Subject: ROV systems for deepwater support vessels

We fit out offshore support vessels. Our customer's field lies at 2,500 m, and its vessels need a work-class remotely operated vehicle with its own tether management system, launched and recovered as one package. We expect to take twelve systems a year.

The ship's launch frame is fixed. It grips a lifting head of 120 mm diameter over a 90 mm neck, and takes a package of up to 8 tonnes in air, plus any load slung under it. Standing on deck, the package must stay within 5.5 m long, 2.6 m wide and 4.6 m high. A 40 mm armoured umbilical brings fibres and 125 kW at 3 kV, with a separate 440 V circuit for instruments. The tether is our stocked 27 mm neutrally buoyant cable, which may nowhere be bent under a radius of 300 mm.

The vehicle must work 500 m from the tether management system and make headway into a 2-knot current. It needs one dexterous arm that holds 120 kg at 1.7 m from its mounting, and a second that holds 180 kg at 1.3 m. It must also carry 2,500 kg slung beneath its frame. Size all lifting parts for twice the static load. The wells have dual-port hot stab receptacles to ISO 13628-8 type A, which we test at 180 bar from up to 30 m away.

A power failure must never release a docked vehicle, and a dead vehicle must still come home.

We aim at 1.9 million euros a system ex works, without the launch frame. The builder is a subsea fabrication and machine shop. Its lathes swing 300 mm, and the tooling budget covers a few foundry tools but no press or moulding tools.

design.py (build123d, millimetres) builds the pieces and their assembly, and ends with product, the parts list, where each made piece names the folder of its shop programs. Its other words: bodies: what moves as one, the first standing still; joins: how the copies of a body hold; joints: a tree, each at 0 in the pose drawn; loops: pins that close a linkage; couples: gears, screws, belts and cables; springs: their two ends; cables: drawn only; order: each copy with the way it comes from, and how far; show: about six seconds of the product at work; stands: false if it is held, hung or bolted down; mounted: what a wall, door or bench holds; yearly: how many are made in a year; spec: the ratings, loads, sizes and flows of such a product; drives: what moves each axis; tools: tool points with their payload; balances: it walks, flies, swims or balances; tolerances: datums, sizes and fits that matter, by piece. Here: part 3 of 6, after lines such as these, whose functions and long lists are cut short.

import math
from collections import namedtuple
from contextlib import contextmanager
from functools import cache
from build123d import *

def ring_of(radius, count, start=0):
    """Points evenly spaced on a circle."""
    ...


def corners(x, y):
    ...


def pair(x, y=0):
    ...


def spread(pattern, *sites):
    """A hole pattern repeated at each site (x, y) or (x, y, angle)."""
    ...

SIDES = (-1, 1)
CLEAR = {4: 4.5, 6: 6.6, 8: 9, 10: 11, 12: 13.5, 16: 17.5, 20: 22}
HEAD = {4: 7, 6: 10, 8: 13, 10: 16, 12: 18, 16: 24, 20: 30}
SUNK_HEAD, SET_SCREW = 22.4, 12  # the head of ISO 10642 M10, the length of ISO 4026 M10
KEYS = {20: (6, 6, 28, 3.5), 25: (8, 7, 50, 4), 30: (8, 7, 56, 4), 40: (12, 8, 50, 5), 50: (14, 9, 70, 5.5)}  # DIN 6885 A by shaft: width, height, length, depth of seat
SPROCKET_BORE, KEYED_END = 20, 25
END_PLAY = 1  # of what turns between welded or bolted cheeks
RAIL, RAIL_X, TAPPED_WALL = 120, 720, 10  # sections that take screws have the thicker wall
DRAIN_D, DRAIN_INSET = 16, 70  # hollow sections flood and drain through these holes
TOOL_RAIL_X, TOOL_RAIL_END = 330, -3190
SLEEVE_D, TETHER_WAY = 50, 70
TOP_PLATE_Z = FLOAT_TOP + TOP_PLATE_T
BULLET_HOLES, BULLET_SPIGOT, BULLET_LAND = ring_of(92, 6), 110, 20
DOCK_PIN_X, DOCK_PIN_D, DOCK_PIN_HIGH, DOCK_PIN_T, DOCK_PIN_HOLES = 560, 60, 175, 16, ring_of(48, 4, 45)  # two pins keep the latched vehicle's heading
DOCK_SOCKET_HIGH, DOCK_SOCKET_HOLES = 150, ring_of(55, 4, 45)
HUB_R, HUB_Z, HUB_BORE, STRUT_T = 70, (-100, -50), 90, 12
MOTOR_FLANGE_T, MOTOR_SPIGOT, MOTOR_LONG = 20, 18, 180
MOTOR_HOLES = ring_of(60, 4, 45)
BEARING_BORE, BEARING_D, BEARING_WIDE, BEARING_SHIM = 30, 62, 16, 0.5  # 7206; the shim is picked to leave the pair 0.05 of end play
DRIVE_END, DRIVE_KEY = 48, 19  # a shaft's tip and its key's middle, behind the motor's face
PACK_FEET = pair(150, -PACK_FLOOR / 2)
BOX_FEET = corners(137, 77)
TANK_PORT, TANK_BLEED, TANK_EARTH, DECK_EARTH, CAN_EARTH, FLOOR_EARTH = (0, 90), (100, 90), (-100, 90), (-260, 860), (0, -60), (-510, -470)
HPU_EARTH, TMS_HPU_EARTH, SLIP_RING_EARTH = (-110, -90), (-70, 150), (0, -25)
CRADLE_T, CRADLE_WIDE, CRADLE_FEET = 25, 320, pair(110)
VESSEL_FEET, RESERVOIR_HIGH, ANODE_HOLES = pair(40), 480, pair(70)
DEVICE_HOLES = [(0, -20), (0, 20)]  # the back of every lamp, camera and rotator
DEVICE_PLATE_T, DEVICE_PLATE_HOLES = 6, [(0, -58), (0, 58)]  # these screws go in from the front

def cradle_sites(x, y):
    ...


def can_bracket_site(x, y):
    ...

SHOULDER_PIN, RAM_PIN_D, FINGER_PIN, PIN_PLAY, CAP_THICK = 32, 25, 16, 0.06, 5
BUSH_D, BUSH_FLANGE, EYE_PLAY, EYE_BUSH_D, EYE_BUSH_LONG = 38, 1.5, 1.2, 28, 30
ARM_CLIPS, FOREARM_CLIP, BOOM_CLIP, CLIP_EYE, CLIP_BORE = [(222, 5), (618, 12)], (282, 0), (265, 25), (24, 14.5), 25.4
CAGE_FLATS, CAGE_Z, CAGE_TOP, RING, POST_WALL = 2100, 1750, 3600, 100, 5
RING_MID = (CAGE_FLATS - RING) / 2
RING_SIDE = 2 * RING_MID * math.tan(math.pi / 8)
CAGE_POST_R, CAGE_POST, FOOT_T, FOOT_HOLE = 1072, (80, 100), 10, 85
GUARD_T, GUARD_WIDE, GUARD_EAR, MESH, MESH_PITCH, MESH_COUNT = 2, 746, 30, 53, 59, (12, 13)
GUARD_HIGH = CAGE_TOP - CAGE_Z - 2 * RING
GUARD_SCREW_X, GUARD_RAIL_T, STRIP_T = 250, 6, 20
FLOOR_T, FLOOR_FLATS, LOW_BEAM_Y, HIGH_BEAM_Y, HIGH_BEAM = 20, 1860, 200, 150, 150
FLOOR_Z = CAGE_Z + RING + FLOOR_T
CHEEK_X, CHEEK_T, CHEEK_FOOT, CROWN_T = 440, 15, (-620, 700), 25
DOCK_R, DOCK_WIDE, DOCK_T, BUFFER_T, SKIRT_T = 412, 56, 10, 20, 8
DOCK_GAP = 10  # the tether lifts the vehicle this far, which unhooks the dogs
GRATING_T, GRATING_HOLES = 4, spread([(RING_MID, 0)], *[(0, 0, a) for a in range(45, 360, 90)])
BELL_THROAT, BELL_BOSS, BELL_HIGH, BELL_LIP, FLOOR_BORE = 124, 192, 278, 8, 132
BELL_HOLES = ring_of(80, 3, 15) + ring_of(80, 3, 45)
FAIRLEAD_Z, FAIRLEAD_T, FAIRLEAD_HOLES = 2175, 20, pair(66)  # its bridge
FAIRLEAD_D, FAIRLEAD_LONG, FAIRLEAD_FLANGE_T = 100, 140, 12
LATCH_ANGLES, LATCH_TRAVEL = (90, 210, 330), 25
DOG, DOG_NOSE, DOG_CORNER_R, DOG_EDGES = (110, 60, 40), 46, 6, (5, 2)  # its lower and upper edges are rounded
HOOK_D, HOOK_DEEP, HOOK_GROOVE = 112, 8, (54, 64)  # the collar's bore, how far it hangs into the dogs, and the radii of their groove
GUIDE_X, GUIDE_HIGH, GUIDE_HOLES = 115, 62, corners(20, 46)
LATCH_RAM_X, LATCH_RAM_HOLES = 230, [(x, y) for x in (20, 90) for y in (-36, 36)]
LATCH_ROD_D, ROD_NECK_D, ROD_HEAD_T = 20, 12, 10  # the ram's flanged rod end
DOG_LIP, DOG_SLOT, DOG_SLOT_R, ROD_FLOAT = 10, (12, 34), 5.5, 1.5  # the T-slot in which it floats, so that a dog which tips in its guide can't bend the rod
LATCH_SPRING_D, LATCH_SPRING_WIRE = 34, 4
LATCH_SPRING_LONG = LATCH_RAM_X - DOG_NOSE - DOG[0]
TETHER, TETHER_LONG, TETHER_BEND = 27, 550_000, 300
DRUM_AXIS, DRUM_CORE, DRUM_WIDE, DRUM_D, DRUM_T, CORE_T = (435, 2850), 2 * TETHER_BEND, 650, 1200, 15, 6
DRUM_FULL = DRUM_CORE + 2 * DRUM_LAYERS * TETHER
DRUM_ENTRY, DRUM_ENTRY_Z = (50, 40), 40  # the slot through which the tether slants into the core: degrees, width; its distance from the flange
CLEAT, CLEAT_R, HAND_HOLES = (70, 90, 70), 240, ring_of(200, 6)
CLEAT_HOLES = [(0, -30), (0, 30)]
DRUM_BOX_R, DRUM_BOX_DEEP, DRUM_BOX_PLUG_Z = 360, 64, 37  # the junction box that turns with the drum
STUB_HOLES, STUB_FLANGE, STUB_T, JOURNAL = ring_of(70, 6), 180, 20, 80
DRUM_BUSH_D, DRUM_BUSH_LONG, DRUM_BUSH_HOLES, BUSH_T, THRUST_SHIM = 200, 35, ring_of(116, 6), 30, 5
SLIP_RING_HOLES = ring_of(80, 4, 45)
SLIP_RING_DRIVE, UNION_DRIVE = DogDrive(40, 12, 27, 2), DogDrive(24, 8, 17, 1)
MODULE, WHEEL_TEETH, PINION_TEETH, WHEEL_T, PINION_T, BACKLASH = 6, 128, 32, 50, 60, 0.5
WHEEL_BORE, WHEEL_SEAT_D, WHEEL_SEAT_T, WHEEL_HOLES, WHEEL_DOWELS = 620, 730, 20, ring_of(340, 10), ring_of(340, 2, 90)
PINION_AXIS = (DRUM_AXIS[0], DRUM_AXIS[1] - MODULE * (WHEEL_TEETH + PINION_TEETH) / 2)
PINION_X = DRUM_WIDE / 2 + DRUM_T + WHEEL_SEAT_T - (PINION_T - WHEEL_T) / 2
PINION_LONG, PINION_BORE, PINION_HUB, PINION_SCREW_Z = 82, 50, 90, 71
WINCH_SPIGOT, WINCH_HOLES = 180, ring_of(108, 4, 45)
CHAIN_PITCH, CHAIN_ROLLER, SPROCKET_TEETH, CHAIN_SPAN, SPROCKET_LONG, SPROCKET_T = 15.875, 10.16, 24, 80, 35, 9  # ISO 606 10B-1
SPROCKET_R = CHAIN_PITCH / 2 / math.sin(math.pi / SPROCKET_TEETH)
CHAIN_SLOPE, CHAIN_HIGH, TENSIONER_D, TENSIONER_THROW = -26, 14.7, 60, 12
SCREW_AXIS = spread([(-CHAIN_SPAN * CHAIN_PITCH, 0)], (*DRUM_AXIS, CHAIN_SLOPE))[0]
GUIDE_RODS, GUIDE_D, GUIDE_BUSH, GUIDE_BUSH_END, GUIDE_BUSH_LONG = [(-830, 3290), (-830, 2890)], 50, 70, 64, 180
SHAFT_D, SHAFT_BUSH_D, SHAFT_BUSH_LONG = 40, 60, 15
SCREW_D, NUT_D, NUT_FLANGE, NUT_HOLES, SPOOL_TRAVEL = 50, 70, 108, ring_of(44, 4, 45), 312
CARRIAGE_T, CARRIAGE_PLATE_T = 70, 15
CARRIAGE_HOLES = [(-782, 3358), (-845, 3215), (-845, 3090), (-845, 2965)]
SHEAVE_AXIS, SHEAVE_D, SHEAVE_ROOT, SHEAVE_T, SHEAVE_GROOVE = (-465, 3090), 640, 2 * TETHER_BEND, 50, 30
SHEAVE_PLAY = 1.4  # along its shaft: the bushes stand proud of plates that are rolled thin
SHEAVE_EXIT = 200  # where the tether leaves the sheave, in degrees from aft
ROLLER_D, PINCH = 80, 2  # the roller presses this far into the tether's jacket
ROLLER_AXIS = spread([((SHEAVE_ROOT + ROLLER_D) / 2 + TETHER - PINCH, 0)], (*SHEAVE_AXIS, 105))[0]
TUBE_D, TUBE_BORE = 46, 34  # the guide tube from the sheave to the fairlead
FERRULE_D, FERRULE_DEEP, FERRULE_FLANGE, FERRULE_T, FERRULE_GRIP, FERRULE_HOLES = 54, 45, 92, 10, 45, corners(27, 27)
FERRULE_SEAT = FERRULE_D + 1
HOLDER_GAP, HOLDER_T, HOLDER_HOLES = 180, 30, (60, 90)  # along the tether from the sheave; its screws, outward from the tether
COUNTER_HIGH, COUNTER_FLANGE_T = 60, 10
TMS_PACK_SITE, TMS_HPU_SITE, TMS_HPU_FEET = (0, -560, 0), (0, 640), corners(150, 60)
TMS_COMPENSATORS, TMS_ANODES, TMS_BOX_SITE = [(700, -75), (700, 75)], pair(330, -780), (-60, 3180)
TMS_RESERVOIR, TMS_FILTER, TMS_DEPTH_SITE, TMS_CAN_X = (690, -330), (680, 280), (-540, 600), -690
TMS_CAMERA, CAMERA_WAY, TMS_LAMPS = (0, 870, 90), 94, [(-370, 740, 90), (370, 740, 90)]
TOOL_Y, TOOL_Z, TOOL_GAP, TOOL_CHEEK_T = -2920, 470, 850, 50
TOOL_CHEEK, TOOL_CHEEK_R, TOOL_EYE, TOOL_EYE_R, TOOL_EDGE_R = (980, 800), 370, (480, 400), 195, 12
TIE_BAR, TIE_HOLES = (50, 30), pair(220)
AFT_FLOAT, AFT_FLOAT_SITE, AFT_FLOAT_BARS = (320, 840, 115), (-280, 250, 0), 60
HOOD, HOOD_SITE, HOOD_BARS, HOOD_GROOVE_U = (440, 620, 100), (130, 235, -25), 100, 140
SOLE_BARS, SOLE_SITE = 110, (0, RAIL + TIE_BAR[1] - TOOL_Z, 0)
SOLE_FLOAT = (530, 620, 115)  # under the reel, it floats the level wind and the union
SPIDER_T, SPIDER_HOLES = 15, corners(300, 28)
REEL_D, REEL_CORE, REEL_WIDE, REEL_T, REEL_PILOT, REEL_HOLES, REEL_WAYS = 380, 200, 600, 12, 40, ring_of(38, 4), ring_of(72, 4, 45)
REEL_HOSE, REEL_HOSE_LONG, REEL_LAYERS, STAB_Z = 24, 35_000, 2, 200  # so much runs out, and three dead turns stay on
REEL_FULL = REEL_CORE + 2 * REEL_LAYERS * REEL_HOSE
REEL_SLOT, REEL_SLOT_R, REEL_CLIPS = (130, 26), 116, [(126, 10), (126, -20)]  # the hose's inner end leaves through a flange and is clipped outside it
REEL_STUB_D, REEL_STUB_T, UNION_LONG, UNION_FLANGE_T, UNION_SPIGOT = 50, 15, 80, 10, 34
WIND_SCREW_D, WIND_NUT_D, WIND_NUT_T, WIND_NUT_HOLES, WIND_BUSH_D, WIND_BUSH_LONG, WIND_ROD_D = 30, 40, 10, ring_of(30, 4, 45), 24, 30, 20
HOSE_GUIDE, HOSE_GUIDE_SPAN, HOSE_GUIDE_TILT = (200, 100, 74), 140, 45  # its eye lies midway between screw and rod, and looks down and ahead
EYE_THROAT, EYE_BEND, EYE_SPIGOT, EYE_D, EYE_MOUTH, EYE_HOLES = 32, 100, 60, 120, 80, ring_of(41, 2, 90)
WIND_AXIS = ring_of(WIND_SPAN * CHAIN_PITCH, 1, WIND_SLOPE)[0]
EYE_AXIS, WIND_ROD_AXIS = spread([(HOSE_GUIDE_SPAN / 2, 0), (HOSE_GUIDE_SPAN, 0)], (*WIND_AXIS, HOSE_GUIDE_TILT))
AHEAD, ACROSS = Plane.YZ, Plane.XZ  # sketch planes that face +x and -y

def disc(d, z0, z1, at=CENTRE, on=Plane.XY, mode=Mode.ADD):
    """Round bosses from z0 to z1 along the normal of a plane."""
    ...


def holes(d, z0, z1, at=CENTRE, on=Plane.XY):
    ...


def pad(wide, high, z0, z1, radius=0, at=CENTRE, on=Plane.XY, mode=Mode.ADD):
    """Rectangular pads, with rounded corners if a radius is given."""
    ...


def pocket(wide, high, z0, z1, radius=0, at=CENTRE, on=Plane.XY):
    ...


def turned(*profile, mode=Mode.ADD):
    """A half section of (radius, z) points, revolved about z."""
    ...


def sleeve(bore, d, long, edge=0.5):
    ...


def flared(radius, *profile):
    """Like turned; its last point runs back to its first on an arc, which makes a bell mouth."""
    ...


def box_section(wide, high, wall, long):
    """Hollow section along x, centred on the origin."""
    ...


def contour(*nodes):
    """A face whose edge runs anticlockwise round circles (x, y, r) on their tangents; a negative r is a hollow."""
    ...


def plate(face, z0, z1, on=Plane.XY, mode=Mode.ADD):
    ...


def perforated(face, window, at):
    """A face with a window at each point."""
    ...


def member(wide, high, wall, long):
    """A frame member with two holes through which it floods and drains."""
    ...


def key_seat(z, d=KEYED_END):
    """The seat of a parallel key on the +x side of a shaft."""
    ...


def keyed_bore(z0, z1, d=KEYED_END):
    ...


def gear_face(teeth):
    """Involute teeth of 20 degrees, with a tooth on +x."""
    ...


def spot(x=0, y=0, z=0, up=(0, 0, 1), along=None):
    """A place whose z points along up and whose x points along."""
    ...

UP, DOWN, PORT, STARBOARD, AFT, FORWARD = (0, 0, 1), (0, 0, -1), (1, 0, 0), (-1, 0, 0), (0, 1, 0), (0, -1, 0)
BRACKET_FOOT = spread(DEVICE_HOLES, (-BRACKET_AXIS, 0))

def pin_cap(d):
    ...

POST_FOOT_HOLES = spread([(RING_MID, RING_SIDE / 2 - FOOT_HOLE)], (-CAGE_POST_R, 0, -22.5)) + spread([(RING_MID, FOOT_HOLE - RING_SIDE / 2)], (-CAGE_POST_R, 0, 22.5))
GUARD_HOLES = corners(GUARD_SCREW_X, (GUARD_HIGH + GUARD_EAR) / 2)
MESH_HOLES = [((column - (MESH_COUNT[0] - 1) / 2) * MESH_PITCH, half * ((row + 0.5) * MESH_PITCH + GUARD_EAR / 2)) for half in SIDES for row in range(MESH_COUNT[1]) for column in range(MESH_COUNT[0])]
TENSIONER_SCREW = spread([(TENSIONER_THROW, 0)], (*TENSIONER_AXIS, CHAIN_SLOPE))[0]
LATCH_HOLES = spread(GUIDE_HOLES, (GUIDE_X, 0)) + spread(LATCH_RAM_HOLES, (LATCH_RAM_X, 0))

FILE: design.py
def mitre_for_octagon(high):
    """Trims a length that lies along x, with its outer face toward -y, to one side of the cage."""
    flare = RING / 2 * math.tan(math.pi / 8)
    long, short = RING_SIDE / 2 + flare, RING_SIDE / 2 - flare
    plate(contour((-long, -RING / 2, 0), (long, -RING / 2, 0), (short, RING / 2, 0), (-short, RING / 2, 0)), -high, high, mode=Mode.INTERSECT)


def make_ring_segment():
    with BuildPart() as segment:
        box_section(RING, RING, TAPPED_WALL, RING_SIDE + RING)
        mitre_for_octagon(RING)
        holes(10, RING / 2 - TAPPED_WALL, RING / 2, pair(RING_SIDE / 2 - FOOT_HOLE))
        holes(8, -RING / 2, TAPPED_WALL - RING / 2)
        holes(DRAIN_D, RING / 2 - TAPPED_WALL, RING / 2)  # floods and drains the top ring, and vents the bottom one
        holes(8, RING / 2 - TAPPED_WALL, RING / 2, pair(GUARD_SCREW_X, (RING - GUARD_EAR) / 2), ACROSS)
    return segment.part


def make_rubbing_strip():
    with BuildPart() as strip:
        pad(RING_SIDE + RING, RING, 0, STRIP_T)
        mitre_for_octagon(STRIP_T)
        holes(24, 0, STRIP_T)
    return strip.part


def make_low_beam():
    with BuildPart() as beam:
        member(RING, RING, 8, CAGE_FLATS - 2 * RING)
    return beam.part


def make_high_beam():
    with BuildPart() as beam:
        member(RING, HIGH_BEAM, 8, CAGE_FLATS - 2 * RING)
    return beam.part


def make_cage_floor():
    vessels = spread(VESSEL_FEET, *TMS_COMPENSATORS, TMS_RESERVOIR, TMS_FILTER) + spread(CRADLE_FEET, *cradle_sites(TMS_CAN_X, 0))
    through = spread(PACK_FEET, TMS_PACK_SITE) + spread(TMS_HPU_FEET, TMS_HPU_SITE) + spread(DOCK_SOCKET_HOLES, *pair(DOCK_PIN_X)) + vessels
    tapped = spread(LATCH_HOLES, *[(0, 0, a) for a in LATCH_ANGLES]) + spread(ANODE_HOLES, *TMS_ANODES)
    small = spread(DEVICE_HOLES, TMS_DEPTH_SITE, *TMS_LAMPS)
    with BuildPart() as floor:
        with BuildSketch():
            RegularPolygon(FLOOR_FLATS / 2, 8, major_radius=False, rotation=22.5)
        extrude(amount=FLOOR_T)
        holes(FLOOR_BORE, 0, FLOOR_T)
        holes(CLEAR[12], 0, FLOOR_T, BELL_HOLES)
        pocket(260, 200, 0, FLOOR_T, 40, corners(280, 390))
        pocket(400, 130, 0, FLOOR_T, 40, [(0, -790)])
        holes(CLEAR[10], 0, FLOOR_T, through)
        holes(CLEAR[6], 0, FLOOR_T, small)
        holes(10, 0, FLOOR_T, tapped)
        holes(8, 0, FLOOR_T, [FLOOR_EARTH])
        holes(6, 0, FLOOR_T, spread(BRACKET_FOOT, can_bracket_site(TMS_CAN_X, 0)) + spread(DEVICE_PLATE_HOLES, TMS_CAMERA))
        holes(CAMERA_WAY, 0, FLOOR_T, [TMS_CAMERA[:2]])
    return floor.part


def make_winch_cheek():
    (front, back), top = CHEEK_FOOT, CAGE_TOP - HIGH_BEAM
    with BuildPart() as cheek:
        plate(contour((front, FLOOR_Z, 0), (back, FLOOR_Z, 0), (back - 90, 2950, 40), (260, top - 20, 20), (-240, top + 40, -40), (*SCREW_AXIS, 80), (*GUIDE_RODS[0], 55), (*GUIDE_RODS[1], 55)), 0, CHEEK_T)
        pocket(620, 490, 0, CHEEK_T, 60, [(-200, 2455)])
        pocket(400, 180, 0, CHEEK_T, 60, [(400, 2070)])
        pocket(400, 440, 0, CHEEK_T, 60, [(SHEAVE_AXIS[0] - 50, SHEAVE_AXIS[1] - 70)])  # the sheave's motor and its hoses pass here
        holes(DRUM_BUSH_D + 0.4, 0, CHEEK_T, [DRUM_AXIS])
        holes(WINCH_SPIGOT + 0.4, 0, CHEEK_T, [PINION_AXIS])
        holes(SHAFT_BUSH_D + 0.4, 0, CHEEK_T, [SCREW_AXIS])
        pocket(160, SHAFT_D + 2, 0, CHEEK_T, at=[(SCREW_AXIS[0] - 80, SCREW_AXIS[1])])  # the screw enters here
        holes(GUIDE_D + 0.3, 0, CHEEK_T, GUIDE_RODS)
        holes(12, 0, CHEEK_T, spread(DRUM_BUSH_HOLES, DRUM_AXIS) + spread(WINCH_HOLES, PINION_AXIS) + [TENSIONER_SCREW])
        holes(8, 0, CHEEK_T, spread(MOTOR_HOLES, SCREW_AXIS) + spread(BOX_FEET, TMS_BOX_SITE))
    return cheek.part


def make_crown_plate():
    with BuildPart() as crown:
        pad(500, 2 * HIGH_BEAM_Y + 60, 0, CROWN_T, 40)
        holes(TETHER_WAY, 0, CROWN_T)
        holes(20, 0, CROWN_T, BULLET_HOLES)
    return crown.part


def make_fairlead_bridge():
    with BuildPart() as bridge:
        pad(2 * CHEEK_X, 150, 0, FAIRLEAD_T)
        disc(2 * FAIRLEAD_D, 0, FAIRLEAD_T)
        holes(FERRULE_SEAT, 0, FAIRLEAD_T)
        holes(6, 0, FAIRLEAD_T, FERRULE_HOLES)
        holes(8, 0, FAIRLEAD_T, FAIRLEAD_HOLES)
    return bridge.part


def make_fairlead():  # a bell mouth under the guide tube's end, into which the bullet's stiffener docks
    low, r, throat, seat, floor = -FAIRLEAD_LONG, FAIRLEAD_D / 2, TUBE_BORE / 2 + 2, FERRULE_SEAT / 2, FAIRLEAD_T - FERRULE_DEEP - 1
    mouth = throat + TETHER_BEND - math.sqrt(TETHER_BEND ** 2 - (floor - low - 4) ** 2)
    with BuildPart() as fairlead:
        flared(TETHER_BEND, (mouth, low), (r - 1, low), (r, low + 1), (r, -FAIRLEAD_FLANGE_T), (82, -FAIRLEAD_FLANGE_T), (82, 0), (seat + 1, 0), (seat, -1), (seat, floor), (throat, floor), (throat, floor - 4))
        holes(CLEAR[8], -FAIRLEAD_FLANGE_T, 0, FAIRLEAD_HOLES)
    return fairlead.part


SKIRT_HIGH = CAGE_Z - TOP_PLATE_Z - DOCK_GAP - BUFFER_T - DOCK_T


def make_docking_skirt():
    with BuildPart() as skirt:
        disc(2 * DOCK_R + SKIRT_T, 0, SKIRT_HIGH)
        holes(2 * DOCK_R - SKIRT_T, 0, SKIRT_HIGH)
    return skirt.part


def make_docking_ring():
    with BuildPart() as ring:
        disc(2 * DOCK_R + DOCK_WIDE, 0, DOCK_T)
        holes(2 * DOCK_R - DOCK_WIDE, 0, DOCK_T)
    return ring.part


def make_docking_buffer():
    with BuildPart() as buffer:
        disc(2 * DOCK_R + DOCK_WIDE, 0, BUFFER_T)
        holes(2 * DOCK_R - DOCK_WIDE, 0, BUFFER_T)
    return buffer.part


BELL_MOUTH_R = BELL_THROAT / 2 + TETHER_BEND
BELL_TOP_R = BELL_MOUTH_R - math.sqrt(TETHER_BEND ** 2 - (TETHER_BEND - BELL_HIGH) ** 2)


@cache
def bell_casting():
    """Its wall thickens from the lip to the boss, through which it is fed."""
    lip, back = (BELL_MOUTH_R, -BELL_HIGH), (BELL_MOUTH_R, BELL_LIP - BELL_HIGH)
    with BuildPart() as casting:
        with BuildSketch(Plane.XZ):
            with BuildLine():
                RadiusArc((BELL_TOP_R, 0), lip, -TETHER_BEND)
                TangentArc(lip, back, tangent=(1, 0))
                RadiusArc(back, (BELL_BOSS / 2, 0), TETHER_BEND - 20)
                Line((BELL_BOSS / 2, 0), (BELL_TOP_R, 0))
            make_face()
        revolve(axis=Axis.Z)
    return casting.part


def make_docking_cone():  # a polished bell that turns the tether through a right angle at its full radius, and lets it go below all else on the TMS
    with BuildPart() as cone:
        add(bell_casting())
        holes(12, -32, 0, BELL_HOLES)
    return cone.part


def make_docking_socket():
    bore, r = DOCK_PIN_D / 2 + 3, 75
    with BuildPart() as socket:
        turned((bore, 0), (bore, 45 - DOCK_SOCKET_HIGH), (r - 6, -DOCK_SOCKET_HIGH), (r, -DOCK_SOCKET_HIGH), (r, 0))
        holes(10, -34, 0, DOCK_SOCKET_HOLES)
    return socket.part


def make_cage_post():
    with BuildPart() as post:
        member(*CAGE_POST, POST_WALL, GUARD_HIGH - 2 * FOOT_T)
    return post.part


def make_post_foot():
    right, left = POST_FOOT_HOLES
    with BuildPart() as foot:
        plate(contour((*right, 20), (36, -48, 8), (36, 48, 8), (*left, 20), (-44, 48, 8), (-44, -48, 8)), 0, FOOT_T)
        holes(CLEAR[10], 0, FOOT_T, POST_FOOT_HOLES)
    return foot.part


def make_guard():
    with BuildPart() as guard:
        with BuildSketch(mode=Mode.PRIVATE) as sheet:
            Rectangle(GUARD_WIDE, GUARD_HIGH - 10)
            with Locations(*GUARD_HOLES):
                Rectangle(50, GUARD_EAR + 10)
                Circle(CLEAR[8] / 2, mode=Mode.SUBTRACT)
        plate(perforated(sheet.face(), Wire.make_rect(MESH, MESH), MESH_HOLES), 0, GUARD_T)
    return guard.part


def make_guard_rail():  # stiffens the guard across its middle
    with BuildPart() as rail:
        pad(GUARD_EAR, GUARD_RAIL_T, -GUARD_WIDE / 2, GUARD_WIDE / 2, on=AHEAD)
    return rail.part


def make_grating():
    step, flats = 120, 2 * RING_MID + 50
    grid = [(x * step, y * step) for x in range(-7, 8) for y in range(-7, 8) if abs(x) + abs(y) < 11 and (abs(x) > 2 or abs(y) > 2)]
    with BuildPart() as grating:
        with BuildSketch(mode=Mode.PRIVATE) as sheet:
            RegularPolygon(flats / 2, 8, major_radius=False, rotation=22.5)
            RectangleRounded(540, 420, 40, mode=Mode.SUBTRACT)
            with Locations(*GRATING_HOLES):
                Circle(CLEAR[8] / 2, mode=Mode.SUBTRACT)
        plate(perforated(sheet.face(), Wire.make_rect(100, 100), grid), 0, GRATING_T)
    return grating.part


def make_tms_power_unit():
    with BuildPart() as unit:
        pad(360, 160, 0, 60, 15)
        disc(240, -260, 200, [(0, 150)], AHEAD)
        pad(130, 140, 200, 350, 30, [(0, 150)], AHEAD)
        holes(10, 0, 28, TMS_HPU_FEET)
        holes(8, -260, -245, [TMS_HPU_EARTH], AHEAD)
    return unit.part


# ---------------------------------------------------------------- latch


def make_latch_dog():  # about the lift axis; its nose is hollowed to the bullet's neck, and has no edge that could cut the tether
    (long, wide, high), (inner, outer), r = DOG, HOOK_GROOVE, DOG_CORNER_R
    back, floor, roof = DOG_NOSE + long, high - HOOK_DEEP - 1, (high + LATCH_ROD_D) / 2 + ROD_FLOAT
    with BuildPart() as dog:
        plate(contour((back, -wide / 2, 0), (back, wide / 2, 0), (DOG_NOSE + 0.5, wide / 2 - r, r), (0, 0, -DOG_NOSE), (DOG_NOSE + 0.5, r - wide / 2, r)), 0, high)
        for level, radius in zip((0, -1), DOG_EDGES):
            fillet(dog.faces().sort_by(Axis.Z)[level].edges(), radius)
        turned((inner, floor), (outer, floor), (outer, high), (inner, high), mode=Mode.SUBTRACT)
        pocket(*DOG_SLOT, 0, roof, DOG_SLOT_R, [(back - DOG_LIP - DOG_SLOT[0] / 2, 0)])
        pocket(2 * DOG_LIP, ROD_NECK_D + 2 * ROD_FLOAT, 0, roof, at=[(back, 0)])
    return dog.part


def make_latch_guide():
    with BuildPart() as guide:
        pad(70, 116, 0, GUIDE_HIGH, 6)
        pocket(80, DOG[1] + 0.8, 0, DOG[2] + 0.6)
        holes(CLEAR[10], 0, GUIDE_HIGH, GUIDE_HOLES)
    return guide.part


def make_latch_spring():
    with BuildPart() as spring:
        disc(LATCH_SPRING_D, 0, LATCH_SPRING_LONG)
        holes(LATCH_SPRING_D - 2 * LATCH_SPRING_WIRE, 0, LATCH_SPRING_LONG)
    return spring.part


def make_latch_barrel():
    axis = [(0, DOG[2] / 2)]
    with BuildPart() as barrel:
        pad(110, 92, 0, 10, 6, [(55, 0)])
        pad(48, 42, 0, 110, 4, [(0, 21)], AHEAD)
        holes(25, 22, 65, axis, AHEAD)
        holes(LATCH_ROD_D + 0.1, 0, 22, axis, AHEAD)
        holes(CLEAR[10], 0, 10, LATCH_RAM_HOLES)
    return barrel.part

def make_latch_rod():
    axis, head = [(0, DOG[2] / 2)], -LATCH_SPRING_LONG - DOG_LIP
    with BuildPart() as rod:
        disc(24.9, 22, 40, axis, AHEAD)
        disc(LATCH_ROD_D, ROD_FLOAT - LATCH_SPRING_LONG, 22, axis, AHEAD)
        disc(ROD_NECK_D, head, ROD_FLOAT - LATCH_SPRING_LONG, axis, AHEAD)
        disc(LATCH_ROD_D, head - ROD_HEAD_T, head, axis, AHEAD)
    return rod.part


# ---------------------------------------------------------------- tether winch

DRUM_END = DRUM_WIDE / 2 + DRUM_T
BUSH_FACE = CHEEK_X + CHEEK_T + BUSH_T
SPROCKET_X = BUSH_FACE + 3
PILOT = 60
CHAIN_TURN = Rot(0, 0, CHAIN_SLOPE)
TMS_BOX_PLACE = spot(-CHEEK_X - CHEEK_T, *TMS_BOX_SITE, STARBOARD, FORWARD)


def make_drum_flange():
    with BuildPart() as flange:
        disc(DRUM_D, 0, DRUM_T)
        holes(PILOT + 0.3, 0, DRUM_T)
        holes(130, 0, DRUM_T, HAND_HOLES)
        holes(CLEAR[10], 0, DRUM_T, spread(CLEAT_HOLES, (0, CLEAT_R)))
        holes(70, 0, DRUM_T, ring_of(455, 12))
        holes(12, 0, DRUM_T, STUB_HOLES)
        holes(8, 0, DRUM_T, spread(BOX_FEET, (0, -DRUM_BOX_R)))
    return flange.part


def make_drum_core():
    sweep_angle, wide = DRUM_ENTRY
    with BuildPart() as core:
        disc(DRUM_CORE, 0, DRUM_WIDE)
        holes(DRUM_CORE - 2 * CORE_T, 0, DRUM_WIDE)
        with BuildSketch(ACROSS.rotated((0, 0, -sweep_angle / 2))) as slot:  # the tether's inner end passes here
            with Locations((DRUM_CORE / 2, DRUM_ENTRY_Z)):
                Rectangle(4 * CORE_T, wide)
        revolve(slot.sketch, Axis.Z, sweep_angle, mode=Mode.SUBTRACT)
    return core.part


def make_tether_cleat():  # anchors the tether to the flange behind its five dead turns, so that no pull reaches the slip ring
    with BuildPart() as cleat:
        pad(*CLEAT[:2], 0, CLEAT[2], 8)
        holes(TETHER, -CLEAT[0] / 2, CLEAT[0] / 2, [(0, DRUM_ENTRY_Z)], AHEAD)
        holes(10, 0, 28, CLEAT_HOLES)
    return cleat.part


def wound(core, full, wide, cord):
    """Layers of cable on a drum; the turns of the outer layer show."""
    count = int((wide - 1) / cord)
    lay = [(k - count / 2) * (wide - 1) / count for k in range(count + 1)]
    with BuildSketch(Plane.XZ) as half:
        with BuildLine():
            Polyline((full / 2 - 0.35 * cord, lay[0]), (core / 2, lay[0]), (core / 2, lay[-1]), (full / 2 - 0.35 * cord, lay[-1]))
            for z0, z1 in zip(lay, lay[1:]):
                ThreePointArc((full / 2 - 0.35 * cord, z0), (full / 2, (z0 + z1) / 2), (full / 2 - 0.35 * cord, z1))
        make_face()
    revolve(half.sketch, Axis.Z)


def make_wound_tether():
    with BuildPart() as tether:
        wound(DRUM_CORE, DRUM_FULL, DRUM_WIDE, TETHER)
    return tether.part


def make_wheel_seat():  # holds the wheel off the flange, which the pinion so clears by 15
    with BuildPart() as seat:
        disc(WHEEL_SEAT_D, 0, WHEEL_SEAT_T)
        holes(WHEEL_BORE, 0, WHEEL_SEAT_T)
        holes(12, 0, WHEEL_SEAT_T, WHEEL_HOLES)
        holes(10, 0, WHEEL_SEAT_T, WHEEL_DOWELS)
    return seat.part


def make_drum_wheel():
    with BuildPart() as wheel:
        plate(gear_face(WHEEL_TEETH), 0, WHEEL_T)
        holes(WHEEL_BORE, 0, WHEEL_T)
        holes(CLEAR[12], 0, WHEEL_T, WHEEL_HOLES)
        holes(10, 0, WHEEL_T, WHEEL_DOWELS)
    return wheel.part


@cache
def pinion_blank():
    with BuildPart() as blank:
        disc(MODULE * (PINION_TEETH + 2), 0, PINION_T)
        disc(PINION_HUB, PINION_T, PINION_LONG)
        holes(PINION_BORE, 0, PINION_LONG)
    return blank.part


def make_pinion():
    with BuildPart() as pinion:
        plate(gear_face(PINION_TEETH), 0, PINION_T)
        disc(PINION_HUB, PINION_T, PINION_LONG)
        keyed_bore(0, PINION_LONG, PINION_BORE)
        holes(10, -PINION_HUB, 0, [(0, PINION_SCREW_Z)], AHEAD)
    return pinion.part


def make_winch_motor_case():
    with BuildPart() as case:
        turned((PINION_BORE / 2 + 0.05, -12), (WINCH_SPIGOT / 2, -12), (WINCH_SPIGOT / 2, 0), (122, 0), (122, 18), (75, 18), (75, 120), (55, 130), (55, 230), (0, 230), (0, 100.2), (PINION_BORE / 2 + 0.05, 100.2))
        pad(70, 40, 145, 225, 5, [(0, -65)])  # counterbalance valve
        holes(CLEAR[12], 0, 18, WINCH_HOLES)
    return case.part


def make_winch_motor_shaft():
    tip, (wide, high, long, deep) = PINION_X - CHEEK_X - CHEEK_T, KEYS[PINION_BORE]
    with BuildPart() as shaft:
        disc(PINION_BORE - 0.02, tip, 100)
        pad(high, wide, tip + 6, tip + 6 + long, at=[(PINION_BORE / 2 - deep + high / 2, 0)])
    return shaft.part


def stub_axle(start, pilot, end, play):
    """The outline of a drum's stub from its pilot to the end of its journal, for a flange that lies at start."""
    thrust = CHEEK_X + CHEEK_T - DRUM_BUSH_LONG - play - start
    return [(PILOT / 2 - 1, -pilot), (PILOT / 2, 1 - pilot), (PILOT / 2, 0), (STUB_FLANGE / 2, 0), (STUB_FLANGE / 2, STUB_T), (50, STUB_T), (50, thrust),
            (JOURNAL / 2, thrust), (JOURNAL / 2, end - start - 1), (JOURNAL / 2 - 1, end - start)]


DRIVE_STUB_X = DRUM_END + THRUST_SHIM
DRIVE_STUB_KEY = SPROCKET_X + SPROCKET_LONG / 2 - DRIVE_STUB_X


def make_drive_stub():
    start, pilot, r = DRIVE_STUB_X, 13 + THRUST_SHIM, SPROCKET_BORE / 2 - 0.01
    tip = SPROCKET_X + SPROCKET_LONG - start
    with BuildPart() as stub:
        turned((0, -pilot), *stub_axle(start, pilot, SPROCKET_X, END_PLAY), (r, SPROCKET_X - start), (r, tip - 1), (r - 1, tip), (0, tip))
        holes(CLEAR[12], 0, STUB_T, STUB_HOLES)
        holes(8, tip - 24, tip)
        key_seat(DRIVE_STUB_KEY, SPROCKET_BORE)
    return stub.part


def dog_slot(drive, z0, z1):
    holes(drive.bore, z0, z1)
    pocket(drive.top, drive.wide, z0, z1, at=[(drive.top / 2, 0)])


def driving_dog(drive, z0, z1):
    """A rotor's spigot, which its stub turns but can't bear on."""
    tip = drive.top - drive.play
    disc(drive.bore - 2 * drive.play, z0, z1)
    pad(tip, drive.wide - 1, z0, z1, at=[(tip / 2, 0)])


def make_hollow_stub():
    end = BUSH_FACE - 6
    with BuildPart() as stub:
        turned((0, -13), *stub_axle(DRUM_END, 13, end, 0.15), (0, end - DRUM_END))
        dog_slot(SLIP_RING_DRIVE, -13, end - DRUM_END)
        holes(CLEAR[12], 0, STUB_T, STUB_HOLES)
    return stub.part


def make_thrust_shim():  # under the drive stub; picked from 1 to 10 thick, to leave the drum 1 of end play between the cheeks as welded
    with BuildPart() as shim:
        disc(STUB_FLANGE, 0, THRUST_SHIM)
        holes(PILOT + 0.6, 0, THRUST_SHIM)
        holes(CLEAR[12], 0, THRUST_SHIM, STUB_HOLES)
    return shim.part


def make_drum_bush():  # water-lubricated
    bore, r = JOURNAL / 2 + 0.25, DRUM_BUSH_D / 2
    with BuildPart() as bush:
        turned((bore + 1, -DRUM_BUSH_LONG), (r - 1, -DRUM_BUSH_LONG), (r, 1 - DRUM_BUSH_LONG), (r, 0), (136, 0), (136, BUSH_T), (bore, BUSH_T), (bore, 1 - DRUM_BUSH_LONG))
        holes(CLEAR[12], 0, BUSH_T, DRUM_BUSH_HOLES)
        holes(8, BUSH_T - 26, BUSH_T, SLIP_RING_HOLES)
    return bush.part


def make_slip_ring_stator():
    with BuildPart() as stator:
        turned((30.05, 0), (92, 0), (92, 12), (65, 12), (65, 170), (50, 185), (0, 185), (0, 140.2), (40.05, 140.2), (40.05, 19.8), (30.05, 19.8))
        holes(CLEAR[8], 0, 12, SLIP_RING_HOLES)
        holes(8, 170, 185, [SLIP_RING_EARTH])
    return stator.part


def make_slip_ring_rotor():
    with BuildPart() as rotor:
        disc(60, -2, 20)
        disc(80, 20, 140)
        driving_dog(SLIP_RING_DRIVE, -32, -2)
    return rotor.part


def sprocket_blank(hub):
    with BuildSketch(Plane.XY.offset(SPROCKET_LONG - SPROCKET_T)) as teeth:
        Circle(SPROCKET_R + 3.5)
        with PolarLocations(SPROCKET_R, SPROCKET_TEETH):
            add(contour((0, 0, CHAIN_ROLLER / 2 + 0.05), (5, -6.9, 0), (5, 6.9, 0)), mode=Mode.SUBTRACT)
    extrude(teeth.sketch, SPROCKET_T)
    disc(hub, 0, SPROCKET_LONG)


def make_sprocket():
    with BuildPart() as sprocket:
        sprocket_blank(50)
        keyed_bore(0, SPROCKET_LONG, SPROCKET_BORE)
    return sprocket.part


def make_chain(pitches):
    span, wrap = pitches * CHAIN_PITCH, ring_of(SPROCKET_R, SPROCKET_TEETH, 90)[: SPROCKET_TEETH // 2 + 1]
    rollers = wrap + spread(wrap, (span, 0, 180)) + [(k * CHAIN_PITCH, side * SPROCKET_R) for k in range(1, pitches) for side in SIDES]
    with BuildPart() as chain:
        for z in (-8.3, 4.8):
            with BuildSketch(Plane.XY.offset(z)):
                with Locations((span / 2, 0)):
                    SlotCenterToCenter(span, 2 * SPROCKET_R + CHAIN_HIGH)
                    SlotCenterToCenter(span, 2 * SPROCKET_R - CHAIN_HIGH, mode=Mode.SUBTRACT)
            extrude(amount=3.5)
        disc(CHAIN_ROLLER, -4.8, 4.8, rollers)
    return chain.part


TENSIONER_LONG = SPROCKET_X + SPROCKET_LONG + 7 - CHEEK_X - CHEEK_T


def make_chain_tensioner():  # an eccentric shoe, turned about its screw until the chain is taut
    r = TENSIONER_D / 2 - 0.05
    with BuildPart() as shoe:
        turned((0, 0), (r, 0), (r, TENSIONER_LONG - 1), (r - 1, TENSIONER_LONG), (0, TENSIONER_LONG))
        holes(CLEAR[12], 0, TENSIONER_LONG, [(TENSIONER_THROW, 0)])
    return shoe.part


def make_spooling_screw():
    tip = SPROCKET_X + SPROCKET_LONG
    with BuildPart() as screw:
        disc(SCREW_D, END_PLAY - CHEEK_X, CHEEK_X - END_PLAY)
        disc(SHAFT_D, -CHEEK_X - 26, SPROCKET_X)
        disc(SPROCKET_BORE - 0.02, 0, tip)
        holes(8, tip - 24, tip)
        key_seat(tip - SPROCKET_LONG / 2, SPROCKET_BORE)
    return screw.part


def make_spooling_nut():
    with BuildPart() as nut:
        disc(NUT_D - 0.1, -CARRIAGE_T / 2, CARRIAGE_T / 2)
        disc(NUT_FLANGE, CARRIAGE_T / 2, CARRIAGE_T / 2 + 15)
        holes(SCREW_D + 0.1, -CARRIAGE_T / 2, CARRIAGE_T / 2 + 15)
        holes(CLEAR[8], CARRIAGE_T / 2, CARRIAGE_T / 2 + 15, NUT_HOLES)
    return nut.part


def make_shaft_bush():  # water-lubricated; its recess centres a motor
    bore, r, recess = SHAFT_D / 2 + 0.1, SHAFT_BUSH_D / 2, BEARING_D / 2 + 0.02
    with BuildPart() as bush:
        turned((bore + 1, -SHAFT_BUSH_LONG), (r - 1, -SHAFT_BUSH_LONG), (r, 1 - SHAFT_BUSH_LONG), (r, 0), (HUB_R, 0), (HUB_R, BUSH_T), (recess + 1, BUSH_T), (recess, BUSH_T - 1),
               (recess, BUSH_T - MOTOR_SPIGOT), (bore, BUSH_T - MOTOR_SPIGOT), (bore, 1 - SHAFT_BUSH_LONG))
        holes(CLEAR[8], 0, BUSH_T, MOTOR_HOLES)
    return bush.part


def make_guide_rod(d=GUIDE_D, half=CHEEK_X + CHEEK_T):
    with BuildPart() as rod:
        disc(d, -half, half, on=AHEAD)
        holes(8, half - 24, half, on=AHEAD)
        holes(8, -half, 24 - half, on=AHEAD)
    return rod.part


def make_rod_cap():
    with BuildPart() as cap:
        pin_cap(GUIDE_D)
    return cap.part


def make_guide_bush():  # its collar lies in the block, shut in by the two plates
    bore, end, collar, tip = GUIDE_D / 2 + 0.25, GUIDE_BUSH_END / 2, GUIDE_BUSH / 2 - 0.05, GUIDE_BUSH_LONG / 2
    half = [(collar, CARRIAGE_T / 2 - 0.1), (end, CARRIAGE_T / 2 - 0.1), (end, tip - 1), (end - 1, tip), (bore + 1, tip), (bore, tip - 1)]
    with BuildPart() as bush:
        turned(*half, *[(r, -z) for r, z in half[::-1]])
    return bush.part


def make_carriage_block():  # it reaches round the sheave from the nut to the lower rod
    upper, lower = GUIDE_RODS
    with BuildPart() as block:
        plate(contour((*lower, 50), (-775, 2985, -30), (-775, 3195, -30), (-728, 3317, -30), (*SCREW_AXIS, 58), (*upper, 50)), 0, CARRIAGE_T)
        holes(GUIDE_BUSH, 0, CARRIAGE_T, GUIDE_RODS)
        holes(NUT_D, 0, CARRIAGE_T, [SCREW_AXIS])
        holes(8, CARRIAGE_T - 26, CARRIAGE_T, spread(NUT_HOLES, SCREW_AXIS))
        holes(10, 0, 28, CARRIAGE_HOLES)
        holes(10, CARRIAGE_T - 28, CARRIAGE_T, CARRIAGE_HOLES)
    return block.part


EXIT_SITE = (*spread([((SHEAVE_ROOT + TETHER) / 2, 0)], (*SHEAVE_AXIS, SHEAVE_EXIT))[0], SHEAVE_EXIT)  # x outward from the sheave, y along the tether
HOLDER_SCREWS = spread([(out, HOLDER_GAP + HOLDER_T / 2) for out in HOLDER_HOLES], EXIT_SITE)


def make_carriage_plate():
    upper, lower = GUIDE_RODS
    with BuildPart() as side:
        plate(contour((*lower, 52), (*HOLDER_SCREWS[1], 20), (*HOLDER_SCREWS[0], 20), (*SHEAVE_AXIS, 90), (*ROLLER_AXIS, 32), (*SCREW_AXIS, 72), (*upper, 52)), 0, CARRIAGE_PLATE_T)
        plate(contour((-740, 2960, 30), (-605, 3090, 30), (-590, 3290, 30), (-740, 3240, 30)), 0, CARRIAGE_PLATE_T, mode=Mode.SUBTRACT)
        holes(SHAFT_BUSH_D + 0.4, 0, CARRIAGE_PLATE_T, [SHEAVE_AXIS])
        holes(GUIDE_BUSH_END + 1, 0, CARRIAGE_PLATE_T, GUIDE_RODS)
        holes(NUT_FLANGE + 2, 0, CARRIAGE_PLATE_T, [SCREW_AXIS])
        holes(RAM_PIN_D, 0, CARRIAGE_PLATE_T, [ROLLER_AXIS])
        holes(8, 0, CARRIAGE_PLATE_T, spread(MOTOR_HOLES, SHEAVE_AXIS))
        holes(CLEAR[10], 0, CARRIAGE_PLATE_T, CARRIAGE_HOLES + HOLDER_SCREWS)
    return side.part


def make_tube_holder():  # holds the guide tube's mouth on the sheave's tangent, wherever the carriage stands
    sides = [(out, HOLDER_T / 2) for out in HOLDER_HOLES]
    with BuildPart() as holder:
        pad(144, CARRIAGE_T, 0, HOLDER_T, 3, [(33, 0)])
        holes(FERRULE_SEAT, 0, HOLDER_T)
        holes(6, HOLDER_T - 22, HOLDER_T, FERRULE_HOLES)
        holes(10, CARRIAGE_T / 2 - 28, CARRIAGE_T / 2, sides, ACROSS)
        holes(10, -CARRIAGE_T / 2, 28 - CARRIAGE_T / 2, sides, ACROSS)
    return holder.part


def make_tube_ferrule():  # its socket is swaged on the guide tube, whose end bears on the shoulder inside
    bore, r, socket, floor = TUBE_BORE / 2, FERRULE_D / 2, TUBE_D / 2, FERRULE_T - FERRULE_GRIP
    with BuildPart() as ferrule:
        turned((bore + 2, -FERRULE_DEEP), (r - 1, -FERRULE_DEEP), (r, 1 - FERRULE_DEEP), (r, 0), (FERRULE_FLANGE / 2, 0), (FERRULE_FLANGE / 2, FERRULE_T),
               (socket + 1, FERRULE_T), (socket, FERRULE_T - 2), (socket, floor), (bore, floor), (bore, floor - 2))
        holes(CLEAR[6], 0, FERRULE_T, FERRULE_HOLES)
    return ferrule.part


def make_tube_end():
    with BuildPart() as end:
        disc(TUBE_D, FERRULE_T - FERRULE_GRIP, FERRULE_T)
        holes(TUBE_BORE, FERRULE_T - FERRULE_GRIP, FERRULE_T)
    return end.part


def make_counter():  # reads a magnet on the sheave's shaft without touching it
    with BuildPart() as counter:
        turned((32, 0), (HUB_R, 0), (HUB_R, COUNTER_FLANGE_T), (40, COUNTER_FLANGE_T), (40, COUNTER_HIGH), (0, COUNTER_HIGH), (0, 4), (32, 4))
        holes(CLEAR[8], 0, COUNTER_FLANGE_T, MOTOR_HOLES)
    return counter.part


def make_sheave():
    half = SHEAVE_T / 2
    with BuildPart() as sheave:
        rim = [(SHEAVE_ROOT / 2, SHEAVE_GROOVE / 2), (SHEAVE_D / 2, SHEAVE_GROOVE / 2), (SHEAVE_D / 2, half), (0, half)]
        turned(*rim, *[(r, -z) for r, z in rim[::-1]])
        holes(150, -half, half, ring_of(180, 6))
        keyed_bore(-half, half, SHAFT_D)
    return sheave.part


def make_sheave_spacer():
    with BuildPart() as spacer:
        sleeve(SHAFT_D + 0.2, 70, (CARRIAGE_T - SHEAVE_T - SHEAVE_PLAY) / 2)
    return spacer.part


SHEAVE_MOTOR_FACE = CARRIAGE_T / 2 + CARRIAGE_PLATE_T + BUSH_T
SHEAVE_THRUST = SHEAVE_MOTOR_FACE - MOTOR_SPIGOT + 0.2


def make_sheave_shaft():
    r, end, tip = SHAFT_D / 2 - 0.02, KEYED_END / 2 - 0.01, SHEAVE_MOTOR_FACE + DRIVE_END
    with BuildPart() as shaft:
        turned((0, -SHEAVE_THRUST), (r - 1, -SHEAVE_THRUST), (r, 1 - SHEAVE_THRUST), (r, SHEAVE_THRUST), (21.5, SHEAVE_THRUST), (21.5, SHEAVE_THRUST + 6), (end, SHEAVE_THRUST + 6), (end, tip - 1), (end - 1, tip), (0, tip))
        holes(8, -SHEAVE_THRUST, 24 - SHEAVE_THRUST)
        key_seat(SHEAVE_MOTOR_FACE + DRIVE_KEY)
        key_seat(0, SHAFT_D)
    return shaft.part


def make_pinch_roller():
    half = [(RAM_PIN_D / 2 + 0.15, CARRIAGE_T / 2 - 0.3), (20, CARRIAGE_T / 2 - 0.3), (20, SHEAVE_GROOVE / 2 - 1), (ROLLER_D / 2, SHEAVE_GROOVE / 2 - 1)]
    with BuildPart() as roller:
        turned(*half, *[(r, -z) for r, z in half[::-1]])
    return roller.part


# ---------------------------------------------------------------- bow tool: a hose reel between two ring-shaped cheeks

TOOL_BARS = [(place, side * step) for place, step in ((AFT_FLOAT_SITE, AFT_FLOAT_BARS), (HOOD_SITE, HOOD_BARS), (SOLE_SITE, SOLE_BARS)) for side in SIDES]
TOOL_BAR_HOLES = [spread([(u, -TIE_BAR[1] / 2)], place)[0] for place, u in TOOL_BARS]
REEL_END = REEL_WIDE / 2 + REEL_T
REEL_MOTOR_FACE = TOOL_GAP / 2 + BUSH_T


def make_tool_cheek():
    with BuildPart() as cheek:
        pad(*TOOL_CHEEK, 0, TOOL_CHEEK_T, TOOL_CHEEK_R)
        pocket(*TOOL_EYE, 0, TOOL_CHEEK_T, TOOL_EYE_R)
        fillet(cheek.faces().filter_by(Plane.XY).edges(), TOOL_EDGE_R)
        holes(CLEAR[12], 0, TOOL_CHEEK_T, TOOL_BAR_HOLES)
        holes(CLEAR[10], 0, TOOL_CHEEK_T, SPIDER_HOLES)
        holes(24, 0, TOOL_CHEEK_T, [(-330, -200), (-420, 0), (420, 0), (-100, 330), (0, -280)])  # lashing holes
        holes(WIND_BUSH_D, 0, TOOL_CHEEK_T, [WIND_AXIS])
        holes(WIND_ROD_D + 0.5, 0, TOOL_CHEEK_T, [WIND_ROD_AXIS])
    return cheek.part


def make_float_bar():
    with BuildPart() as bar:
        pad(*TIE_BAR, -TOOL_GAP / 2, TOOL_GAP / 2, on=AHEAD)
        holes(12, TOOL_GAP / 2 - 30, TOOL_GAP / 2, on=AHEAD)
        holes(12, -TOOL_GAP / 2, 30 - TOOL_GAP / 2, on=AHEAD)
        holes(10, -TIE_BAR[1] / 2, TIE_BAR[1] / 2, TIE_HOLES)
    return bar.part


def make_sole_bar():
    with BuildPart() as bar:
        add(make_float_bar())
        holes(CLEAR[10], -TIE_BAR[1] / 2, TIE_BAR[1] / 2, pair(TOOL_RAIL_X))
    return bar.part


def tool_float(size, bars):
    with BuildPart() as block:
        with BuildSketch():
            RectangleRounded(*size[:2], 45)
        extrude(amount=size[2], taper=2)
        fillet(block.faces().sort_by(Axis.Z)[-1].edges(), 30)
        holes(14, 0, size[2], corners(bars, TIE_HOLES[1][0]))
    return block.part


def make_tool_float():
    return tool_float(AFT_FLOAT, AFT_FLOAT_BARS)


def make_sole_float():
    return tool_float(SOLE_FLOAT, SOLE_BARS)


def make_tool_hood():
    with BuildPart() as hood:
        add(tool_float(HOOD, HOOD_BARS))
        pocket(20, HOOD[1], HOOD[2] - 10, HOOD[2], at=[(HOOD_GROOVE_U, 0)])  # the groove behind its front edge
    return hood.part


def make_spider():
    reach = SPIDER_HOLES[0][0]
    with BuildPart() as spider:
        plate(contour((-reach, 0, 52), (0, -0.01, 85), (reach, 0, 52), (0, 0, 85)), 0, SPIDER_T)
        holes(SHAFT_BUSH_D + 0.4, 0, SPIDER_T)
        holes(70, 0, SPIDER_T, pair(165))
        holes(8, 0, SPIDER_T, MOTOR_HOLES)
        holes(10, 0, SPIDER_T, SPIDER_HOLES)
    return spider.part


def make_reel_flange():
    with BuildPart() as flange:
        disc(REEL_D, 0, REEL_T)
        holes(REEL_PILOT + 0.3, 0, REEL_T)
        holes(28, 0, REEL_T, REEL_WAYS)
        holes(8, 0, REEL_T, REEL_HOLES)
        holes(6, 0, REEL_T, REEL_CLIPS)
        with BuildSketch():
            with Locations((0, REEL_SLOT_R)):
                SlotOverall(*REEL_SLOT)
        extrude(amount=REEL_T, mode=Mode.SUBTRACT)
    return flange.part


def make_reel_core():
    with BuildPart() as core:
        disc(REEL_CORE, -REEL_WIDE / 2, REEL_WIDE / 2, on=AHEAD)
        holes(REEL_CORE - 10, -REEL_WIDE / 2, REEL_WIDE / 2, on=AHEAD)
    return core.part


REEL_JOURNAL = REEL_MOTOR_FACE - MOTOR_SPIGOT - 1 - REEL_END  # where it ends, from the stub's flange


def reel_stub(*tip):
    thrust, pilot, r = TOOL_GAP / 2 - SPIDER_T - END_PLAY - REEL_END, REEL_PILOT / 2, REEL_STUB_D / 2
    turned((0, -10), (pilot - 1, -10), (pilot, -9), (pilot, 0), (50, 0), (50, REEL_STUB_T), (r, REEL_STUB_T), (r, thrust), (SHAFT_D / 2, thrust), (SHAFT_D / 2, REEL_JOURNAL - 1), (SHAFT_D / 2 - 1, REEL_JOURNAL), *tip)
    holes(CLEAR[8], 0, REEL_STUB_T, REEL_HOLES)


def make_reel_stub():
    tip, r = REEL_MOTOR_FACE + DRIVE_END - REEL_END, KEYED_END / 2 - 0.01
    with BuildPart() as stub:
        reel_stub((r, REEL_JOURNAL), (r, tip - 1), (r - 1, tip), (0, tip))
        key_seat(REEL_MOTOR_FACE + DRIVE_KEY - REEL_END)
    return stub.part


def make_union_stub():  # the hose's two lines pass through it to the rotary union
    with BuildPart() as stub:
        reel_stub((0, REEL_JOURNAL))
        dog_slot(UNION_DRIVE, -10, REEL_JOURNAL)
    return stub.part


def make_union_case():
    with BuildPart() as case:
        turned((20.05, 0), (HUB_R, 0), (HUB_R, UNION_FLANGE_T), (32, UNION_FLANGE_T), (32, UNION_LONG - 2), (30, UNION_LONG), (0, UNION_LONG), (0, UNION_LONG - 9.8), (23.05, UNION_LONG - 9.8), (23.05, 9.8), (20.05, 9.8))
        holes(CLEAR[8], 0, UNION_FLANGE_T, MOTOR_HOLES)
    return case.part


def make_union_rotor():
    with BuildPart() as rotor:
        disc(40, -2, 10)
        disc(46, 10, UNION_LONG - 10)
        driving_dog(UNION_DRIVE, -UNION_SPIGOT, -2)
    return rotor.part


WIND_THRUST = TOOL_GAP / 2 - BUSH_FLANGE - END_PLAY
WIND_TEETH_Z = WIND_THRUST - SPROCKET_LONG  # the inner face of both sprockets' teeth
REEL_SPROCKET_SCREW = 12


def make_reel_sprocket():
    with BuildPart() as sprocket:
        sprocket_blank(REEL_STUB_D + 2 * SET_SCREW)
        holes(REEL_STUB_D + 0.05, 0, SPROCKET_LONG)
        holes(10, 0, REEL_STUB_D, [(0, REEL_SPROCKET_SCREW)], AHEAD)
    return sprocket.part


def make_wind_screw():
    tip = TOOL_GAP / 2 + WIND_BUSH_LONG + 2
    with BuildPart() as screw:
        disc(WIND_SCREW_D, -WIND_THRUST, WIND_TEETH_Z)
        disc(SPROCKET_BORE - 0.02, -tip, tip)
        key_seat(WIND_THRUST - SPROCKET_LONG / 2, SPROCKET_BORE)
    return screw.part


def make_wind_nut():
    with BuildPart() as nut:
        disc(WIND_NUT_D - 0.2, -50, 0)
        disc(72, 0, WIND_NUT_T)
        holes(WIND_SCREW_D + 0.1, -50, WIND_NUT_T)
        holes(CLEAR[6], 0, WIND_NUT_T, WIND_NUT_HOLES)
    return nut.part


def make_wind_bush():
    with BuildPart() as bush:
        disc(WIND_BUSH_D + 0.05, -WIND_BUSH_LONG, 0)
        disc(34, 0, BUSH_FLANGE)
        holes(SPROCKET_BORE + 0.1, -WIND_BUSH_LONG, BUSH_FLANGE)
    return bush.part


def make_wind_rod():
    return make_guide_rod(WIND_ROD_D, TOOL_GAP / 2 + TOOL_CHEEK_T)


def make_hose_guide():  # about its eye's throat
    (long, wide, deep), (screw, rod) = HOSE_GUIDE, pair(HOSE_GUIDE_SPAN / 2)
    with BuildPart() as guide:
        pad(long, wide, -deep / 2, deep / 2, 3, [(-10, 0)])
        holes(EYE_SPIGOT, -deep / 2, deep / 2)
        holes(CLEAR[6], -deep / 2, deep / 2, EYE_HOLES)
        holes(WIND_NUT_D, -wide / 2, wide / 2, [screw], ACROSS)
        holes(WIND_ROD_D + 0.5, -wide / 2, wide / 2, [rod], ACROSS)
        holes(6, wide / 2 - 22, wide / 2, spread(WIND_NUT_HOLES, screw), ACROSS)
    return guide.part


def make_hose_eye():  # bell-mouthed both ways
    half, spigot = HOSE_GUIDE[2] / 2, EYE_SPIGOT / 2 - 0.1
    flare = lambda z: (EYE_THROAT / 2 + EYE_BEND - math.sqrt(EYE_BEND ** 2 - z ** 2), z)
    with BuildPart() as eye:
        flared(EYE_BEND, flare(-half), (spigot - 1, -half), (spigot, 1 - half), (spigot, half), (EYE_D / 2, half), (EYE_D / 2, EYE_MOUTH - 2), (EYE_D / 2 - 2, EYE_MOUTH), flare(EYE_MOUTH))
        holes(6, half, half + 19, EYE_HOLES)
    return eye.part


HOSE_TAIL = (REEL_CLIPS[1][0] + CLIP_EYE[0], REEL_CLIPS[1][1] - 20, REEL_T + CLIP_EYE[1] + 0.2)  # where the hose's jacket ends, on the port flange


def make_wound_hose():  # a twin lead from the rotary union to the hot stab; its inner end comes out through the flange to the clips
    x, _, z = HOSE_TAIL
    tail = HOSE_TAIL, (x, REEL_SLOT_R, z), (35, REEL_SLOT_R, z), (-45, REEL_SLOT_R, -0.75 * REEL_HOSE)
    with BuildPart() as hose:
        wound(REEL_CORE, REEL_FULL, REEL_WIDE, REEL_HOSE)
        with BuildLine() as path:
            FilletPolyline(*[(u, -v, -REEL_WIDE / 2 - w) for u, v, w in tail], radius=3 * REEL_HOSE)
        with BuildSketch(Plane(path.line @ 0, z_dir=path.line % 0)):
            Circle(REEL_HOSE / 2)
        sweep()
    return hose.part


def make_hot_stab():
    with BuildPart() as stab:
        turned((0, 0), (14, 0), (32, -30), (32, -95), (21.5, -100), (21.5, -140), (17.5, -145), (17.5, -175), (10, -185), (0, -185))
    return stab.part


# ---------------------------------------------------------------- standard parts


@cache
def make_screw(size, long):
    """ISO 4762, about the face that bears."""
    head = HEAD[size] / 2
    with BuildPart() as screw:
        turned((0, -long), (size / 2 - 0.5, -long), (size / 2, 0.5 - long), (size / 2, 0), (head, 0), (head, 0.9 * size), (head - 0.1 * size, size), (0, size))
        with BuildSketch(Plane.XY.offset(size)):
            RegularPolygon(0.4 * size, 6, major_radius=False)
        extrude(amount=-0.55 * size, mode=Mode.SUBTRACT)
    return screw.part


def make_sunk_screw():
    with BuildPart() as screw:
        turned((0, -30), (4, -30), (5, -29), (5, 5 - SUNK_HEAD / 2), (SUNK_HEAD / 2, 0), (0, 0))
        with BuildSketch():
            RegularPolygon(3, 6, major_radius=False)
        extrude(amount=-4.4, mode=Mode.SUBTRACT)
    return screw.part


def make_set_screw():
    with BuildPart() as screw:
        disc(10, -SET_SCREW, 0)
    return screw.part


LIFT_ROD, TIE_ROD = 1540, 1030


def make_lift_rod():
    with BuildPart() as rod:
        disc(20, -LIFT_ROD, 0)
    return rod.part


def make_tie_rod():
    with BuildPart() as rod:
        disc(20, -TIE_ROD, 0)
    return rod.part


def make_lock_nut():
    with BuildPart() as nut:
        with BuildSketch():
            RegularPolygon(15, 6, major_radius=False)
        extrude(amount=18)
        turned((0, 18), (14.1, 18), (12, 24), (0, 24))
        holes(20, 0, 24)
    return nut.part


def make_ring(bore, d, thick):
    with BuildPart() as ring:
        disc(d, 0, thick)
        holes(bore, 0, thick)
    return ring.part


def make_o_ring(bore, cord):
    with BuildPart() as ring:
        Torus((bore + cord) / 2, cord / 2)
    return ring.part


def make_key(shaft):
    wide, high, long, _ = KEYS[shaft]
    with BuildPart() as key:
        with BuildSketch(AHEAD):
            SlotOverall(long, wide, rotation=90)
        extrude(amount=high)
    return key.part


def make_pin(d, long):
    r = d / 2
    with BuildPart() as pin:
        turned((0, 0), (r - 1, 0), (r, 1), (r, long - 1), (r - 1, long), (0, long))
    return pin.part


# ---------------------------------------------------------------- assembly: where each copy lies, and how it gets there

PLACES, BODIES, BENCHES = {}, {"tms": []}, []
JOINS, JOINTS, LOOPS, COUPLES, DRIVES, SPRINGS, TOOLS, CABLES, ORDER = ([] for _ in range(9))
PACKS, CANS, BOXES, NIPPLES, LUGS = ({} for _ in range(5))  # the copies on which cables and hoses end, by what they serve
NOW = {"frame": Location(), "body": "tms", "steps": ORDER}
HERE, TO_RIGHT, TO_LEFT = Location(), Rot(90, 0, 0), Rot(-90, 0, 0)  # z turned to -y, and to +y


@contextmanager
def within(place=HERE, body=None):
    """Places count from this one, and new copies belong to this body."""
    before = dict(NOW)
    NOW.update(frame=NOW["frame"] * place, body=body or NOW["body"])
    yield
    NOW.update(before)


def point(at=(0, 0, 0), place=HERE):
    return [round(v, 4) for v in (NOW["frame"] * place * Pos(at)).position]


def heading(way, place=HERE):
    return [round(v, 6) + 0 for v in (NOW["frame"] * place * Pos(way)).position - (NOW["frame"] * place).position]


@contextmanager
def bench(name, *moves, **words):
    """A group that is built aside and then brought in; the moves lead from its place outward."""
    BENCHES.append(name)
    group, outer, inner = f"{name} {BENCHES.count(name)}", NOW["steps"], []
    NOW["steps"] = inner
    yield
    NOW["steps"] = outer
    outer += [{"group": group, "steps": inner}, {"put": ["@" + group], "path": [heading(move) for move in moves], **words}]


def new_copy(name, place=HERE, body=None):
    PLACES.setdefault(name, []).append(NOW["frame"] * place)
    label = f"{name}-{len(PLACES[name])}"
    BODIES.setdefault(body or NOW["body"], []).append(label)
    return label


def put(name, *places, way=None, far=300, out=None, to=(), how="weld", **words):
    """Brings in a copy at each place, along its own z unless a way is given, and joins it to the copies listed; out leads on from the far end."""
    labels, steps = [], {}
    for place in places or [HERE]:
        labels.append(new_copy(name, place))
        steps.setdefault(tuple(heading(way) if way else heading(UP, place)), []).append(labels[-1])
    for direction, together in steps.items():
        move = {"path": [[v * far for v in direction], heading(out)]} if out else {"from": list(direction), "travel": far}
        NOW["steps"].append({"put": together, **(words or move)})
    JOINS.extend([label, other, how] for label in labels for other in to)
    return labels


def unit(fixed, moving, body, place=HERE, moved=None, way=UP, far=300):
    """Both parts of a bought unit, in one step."""
    labels = [new_copy(fixed, place), new_copy(moving, moved or place, body)]
    NOW["steps"].append({"put": labels, "from": heading(way), "travel": far})
    return labels
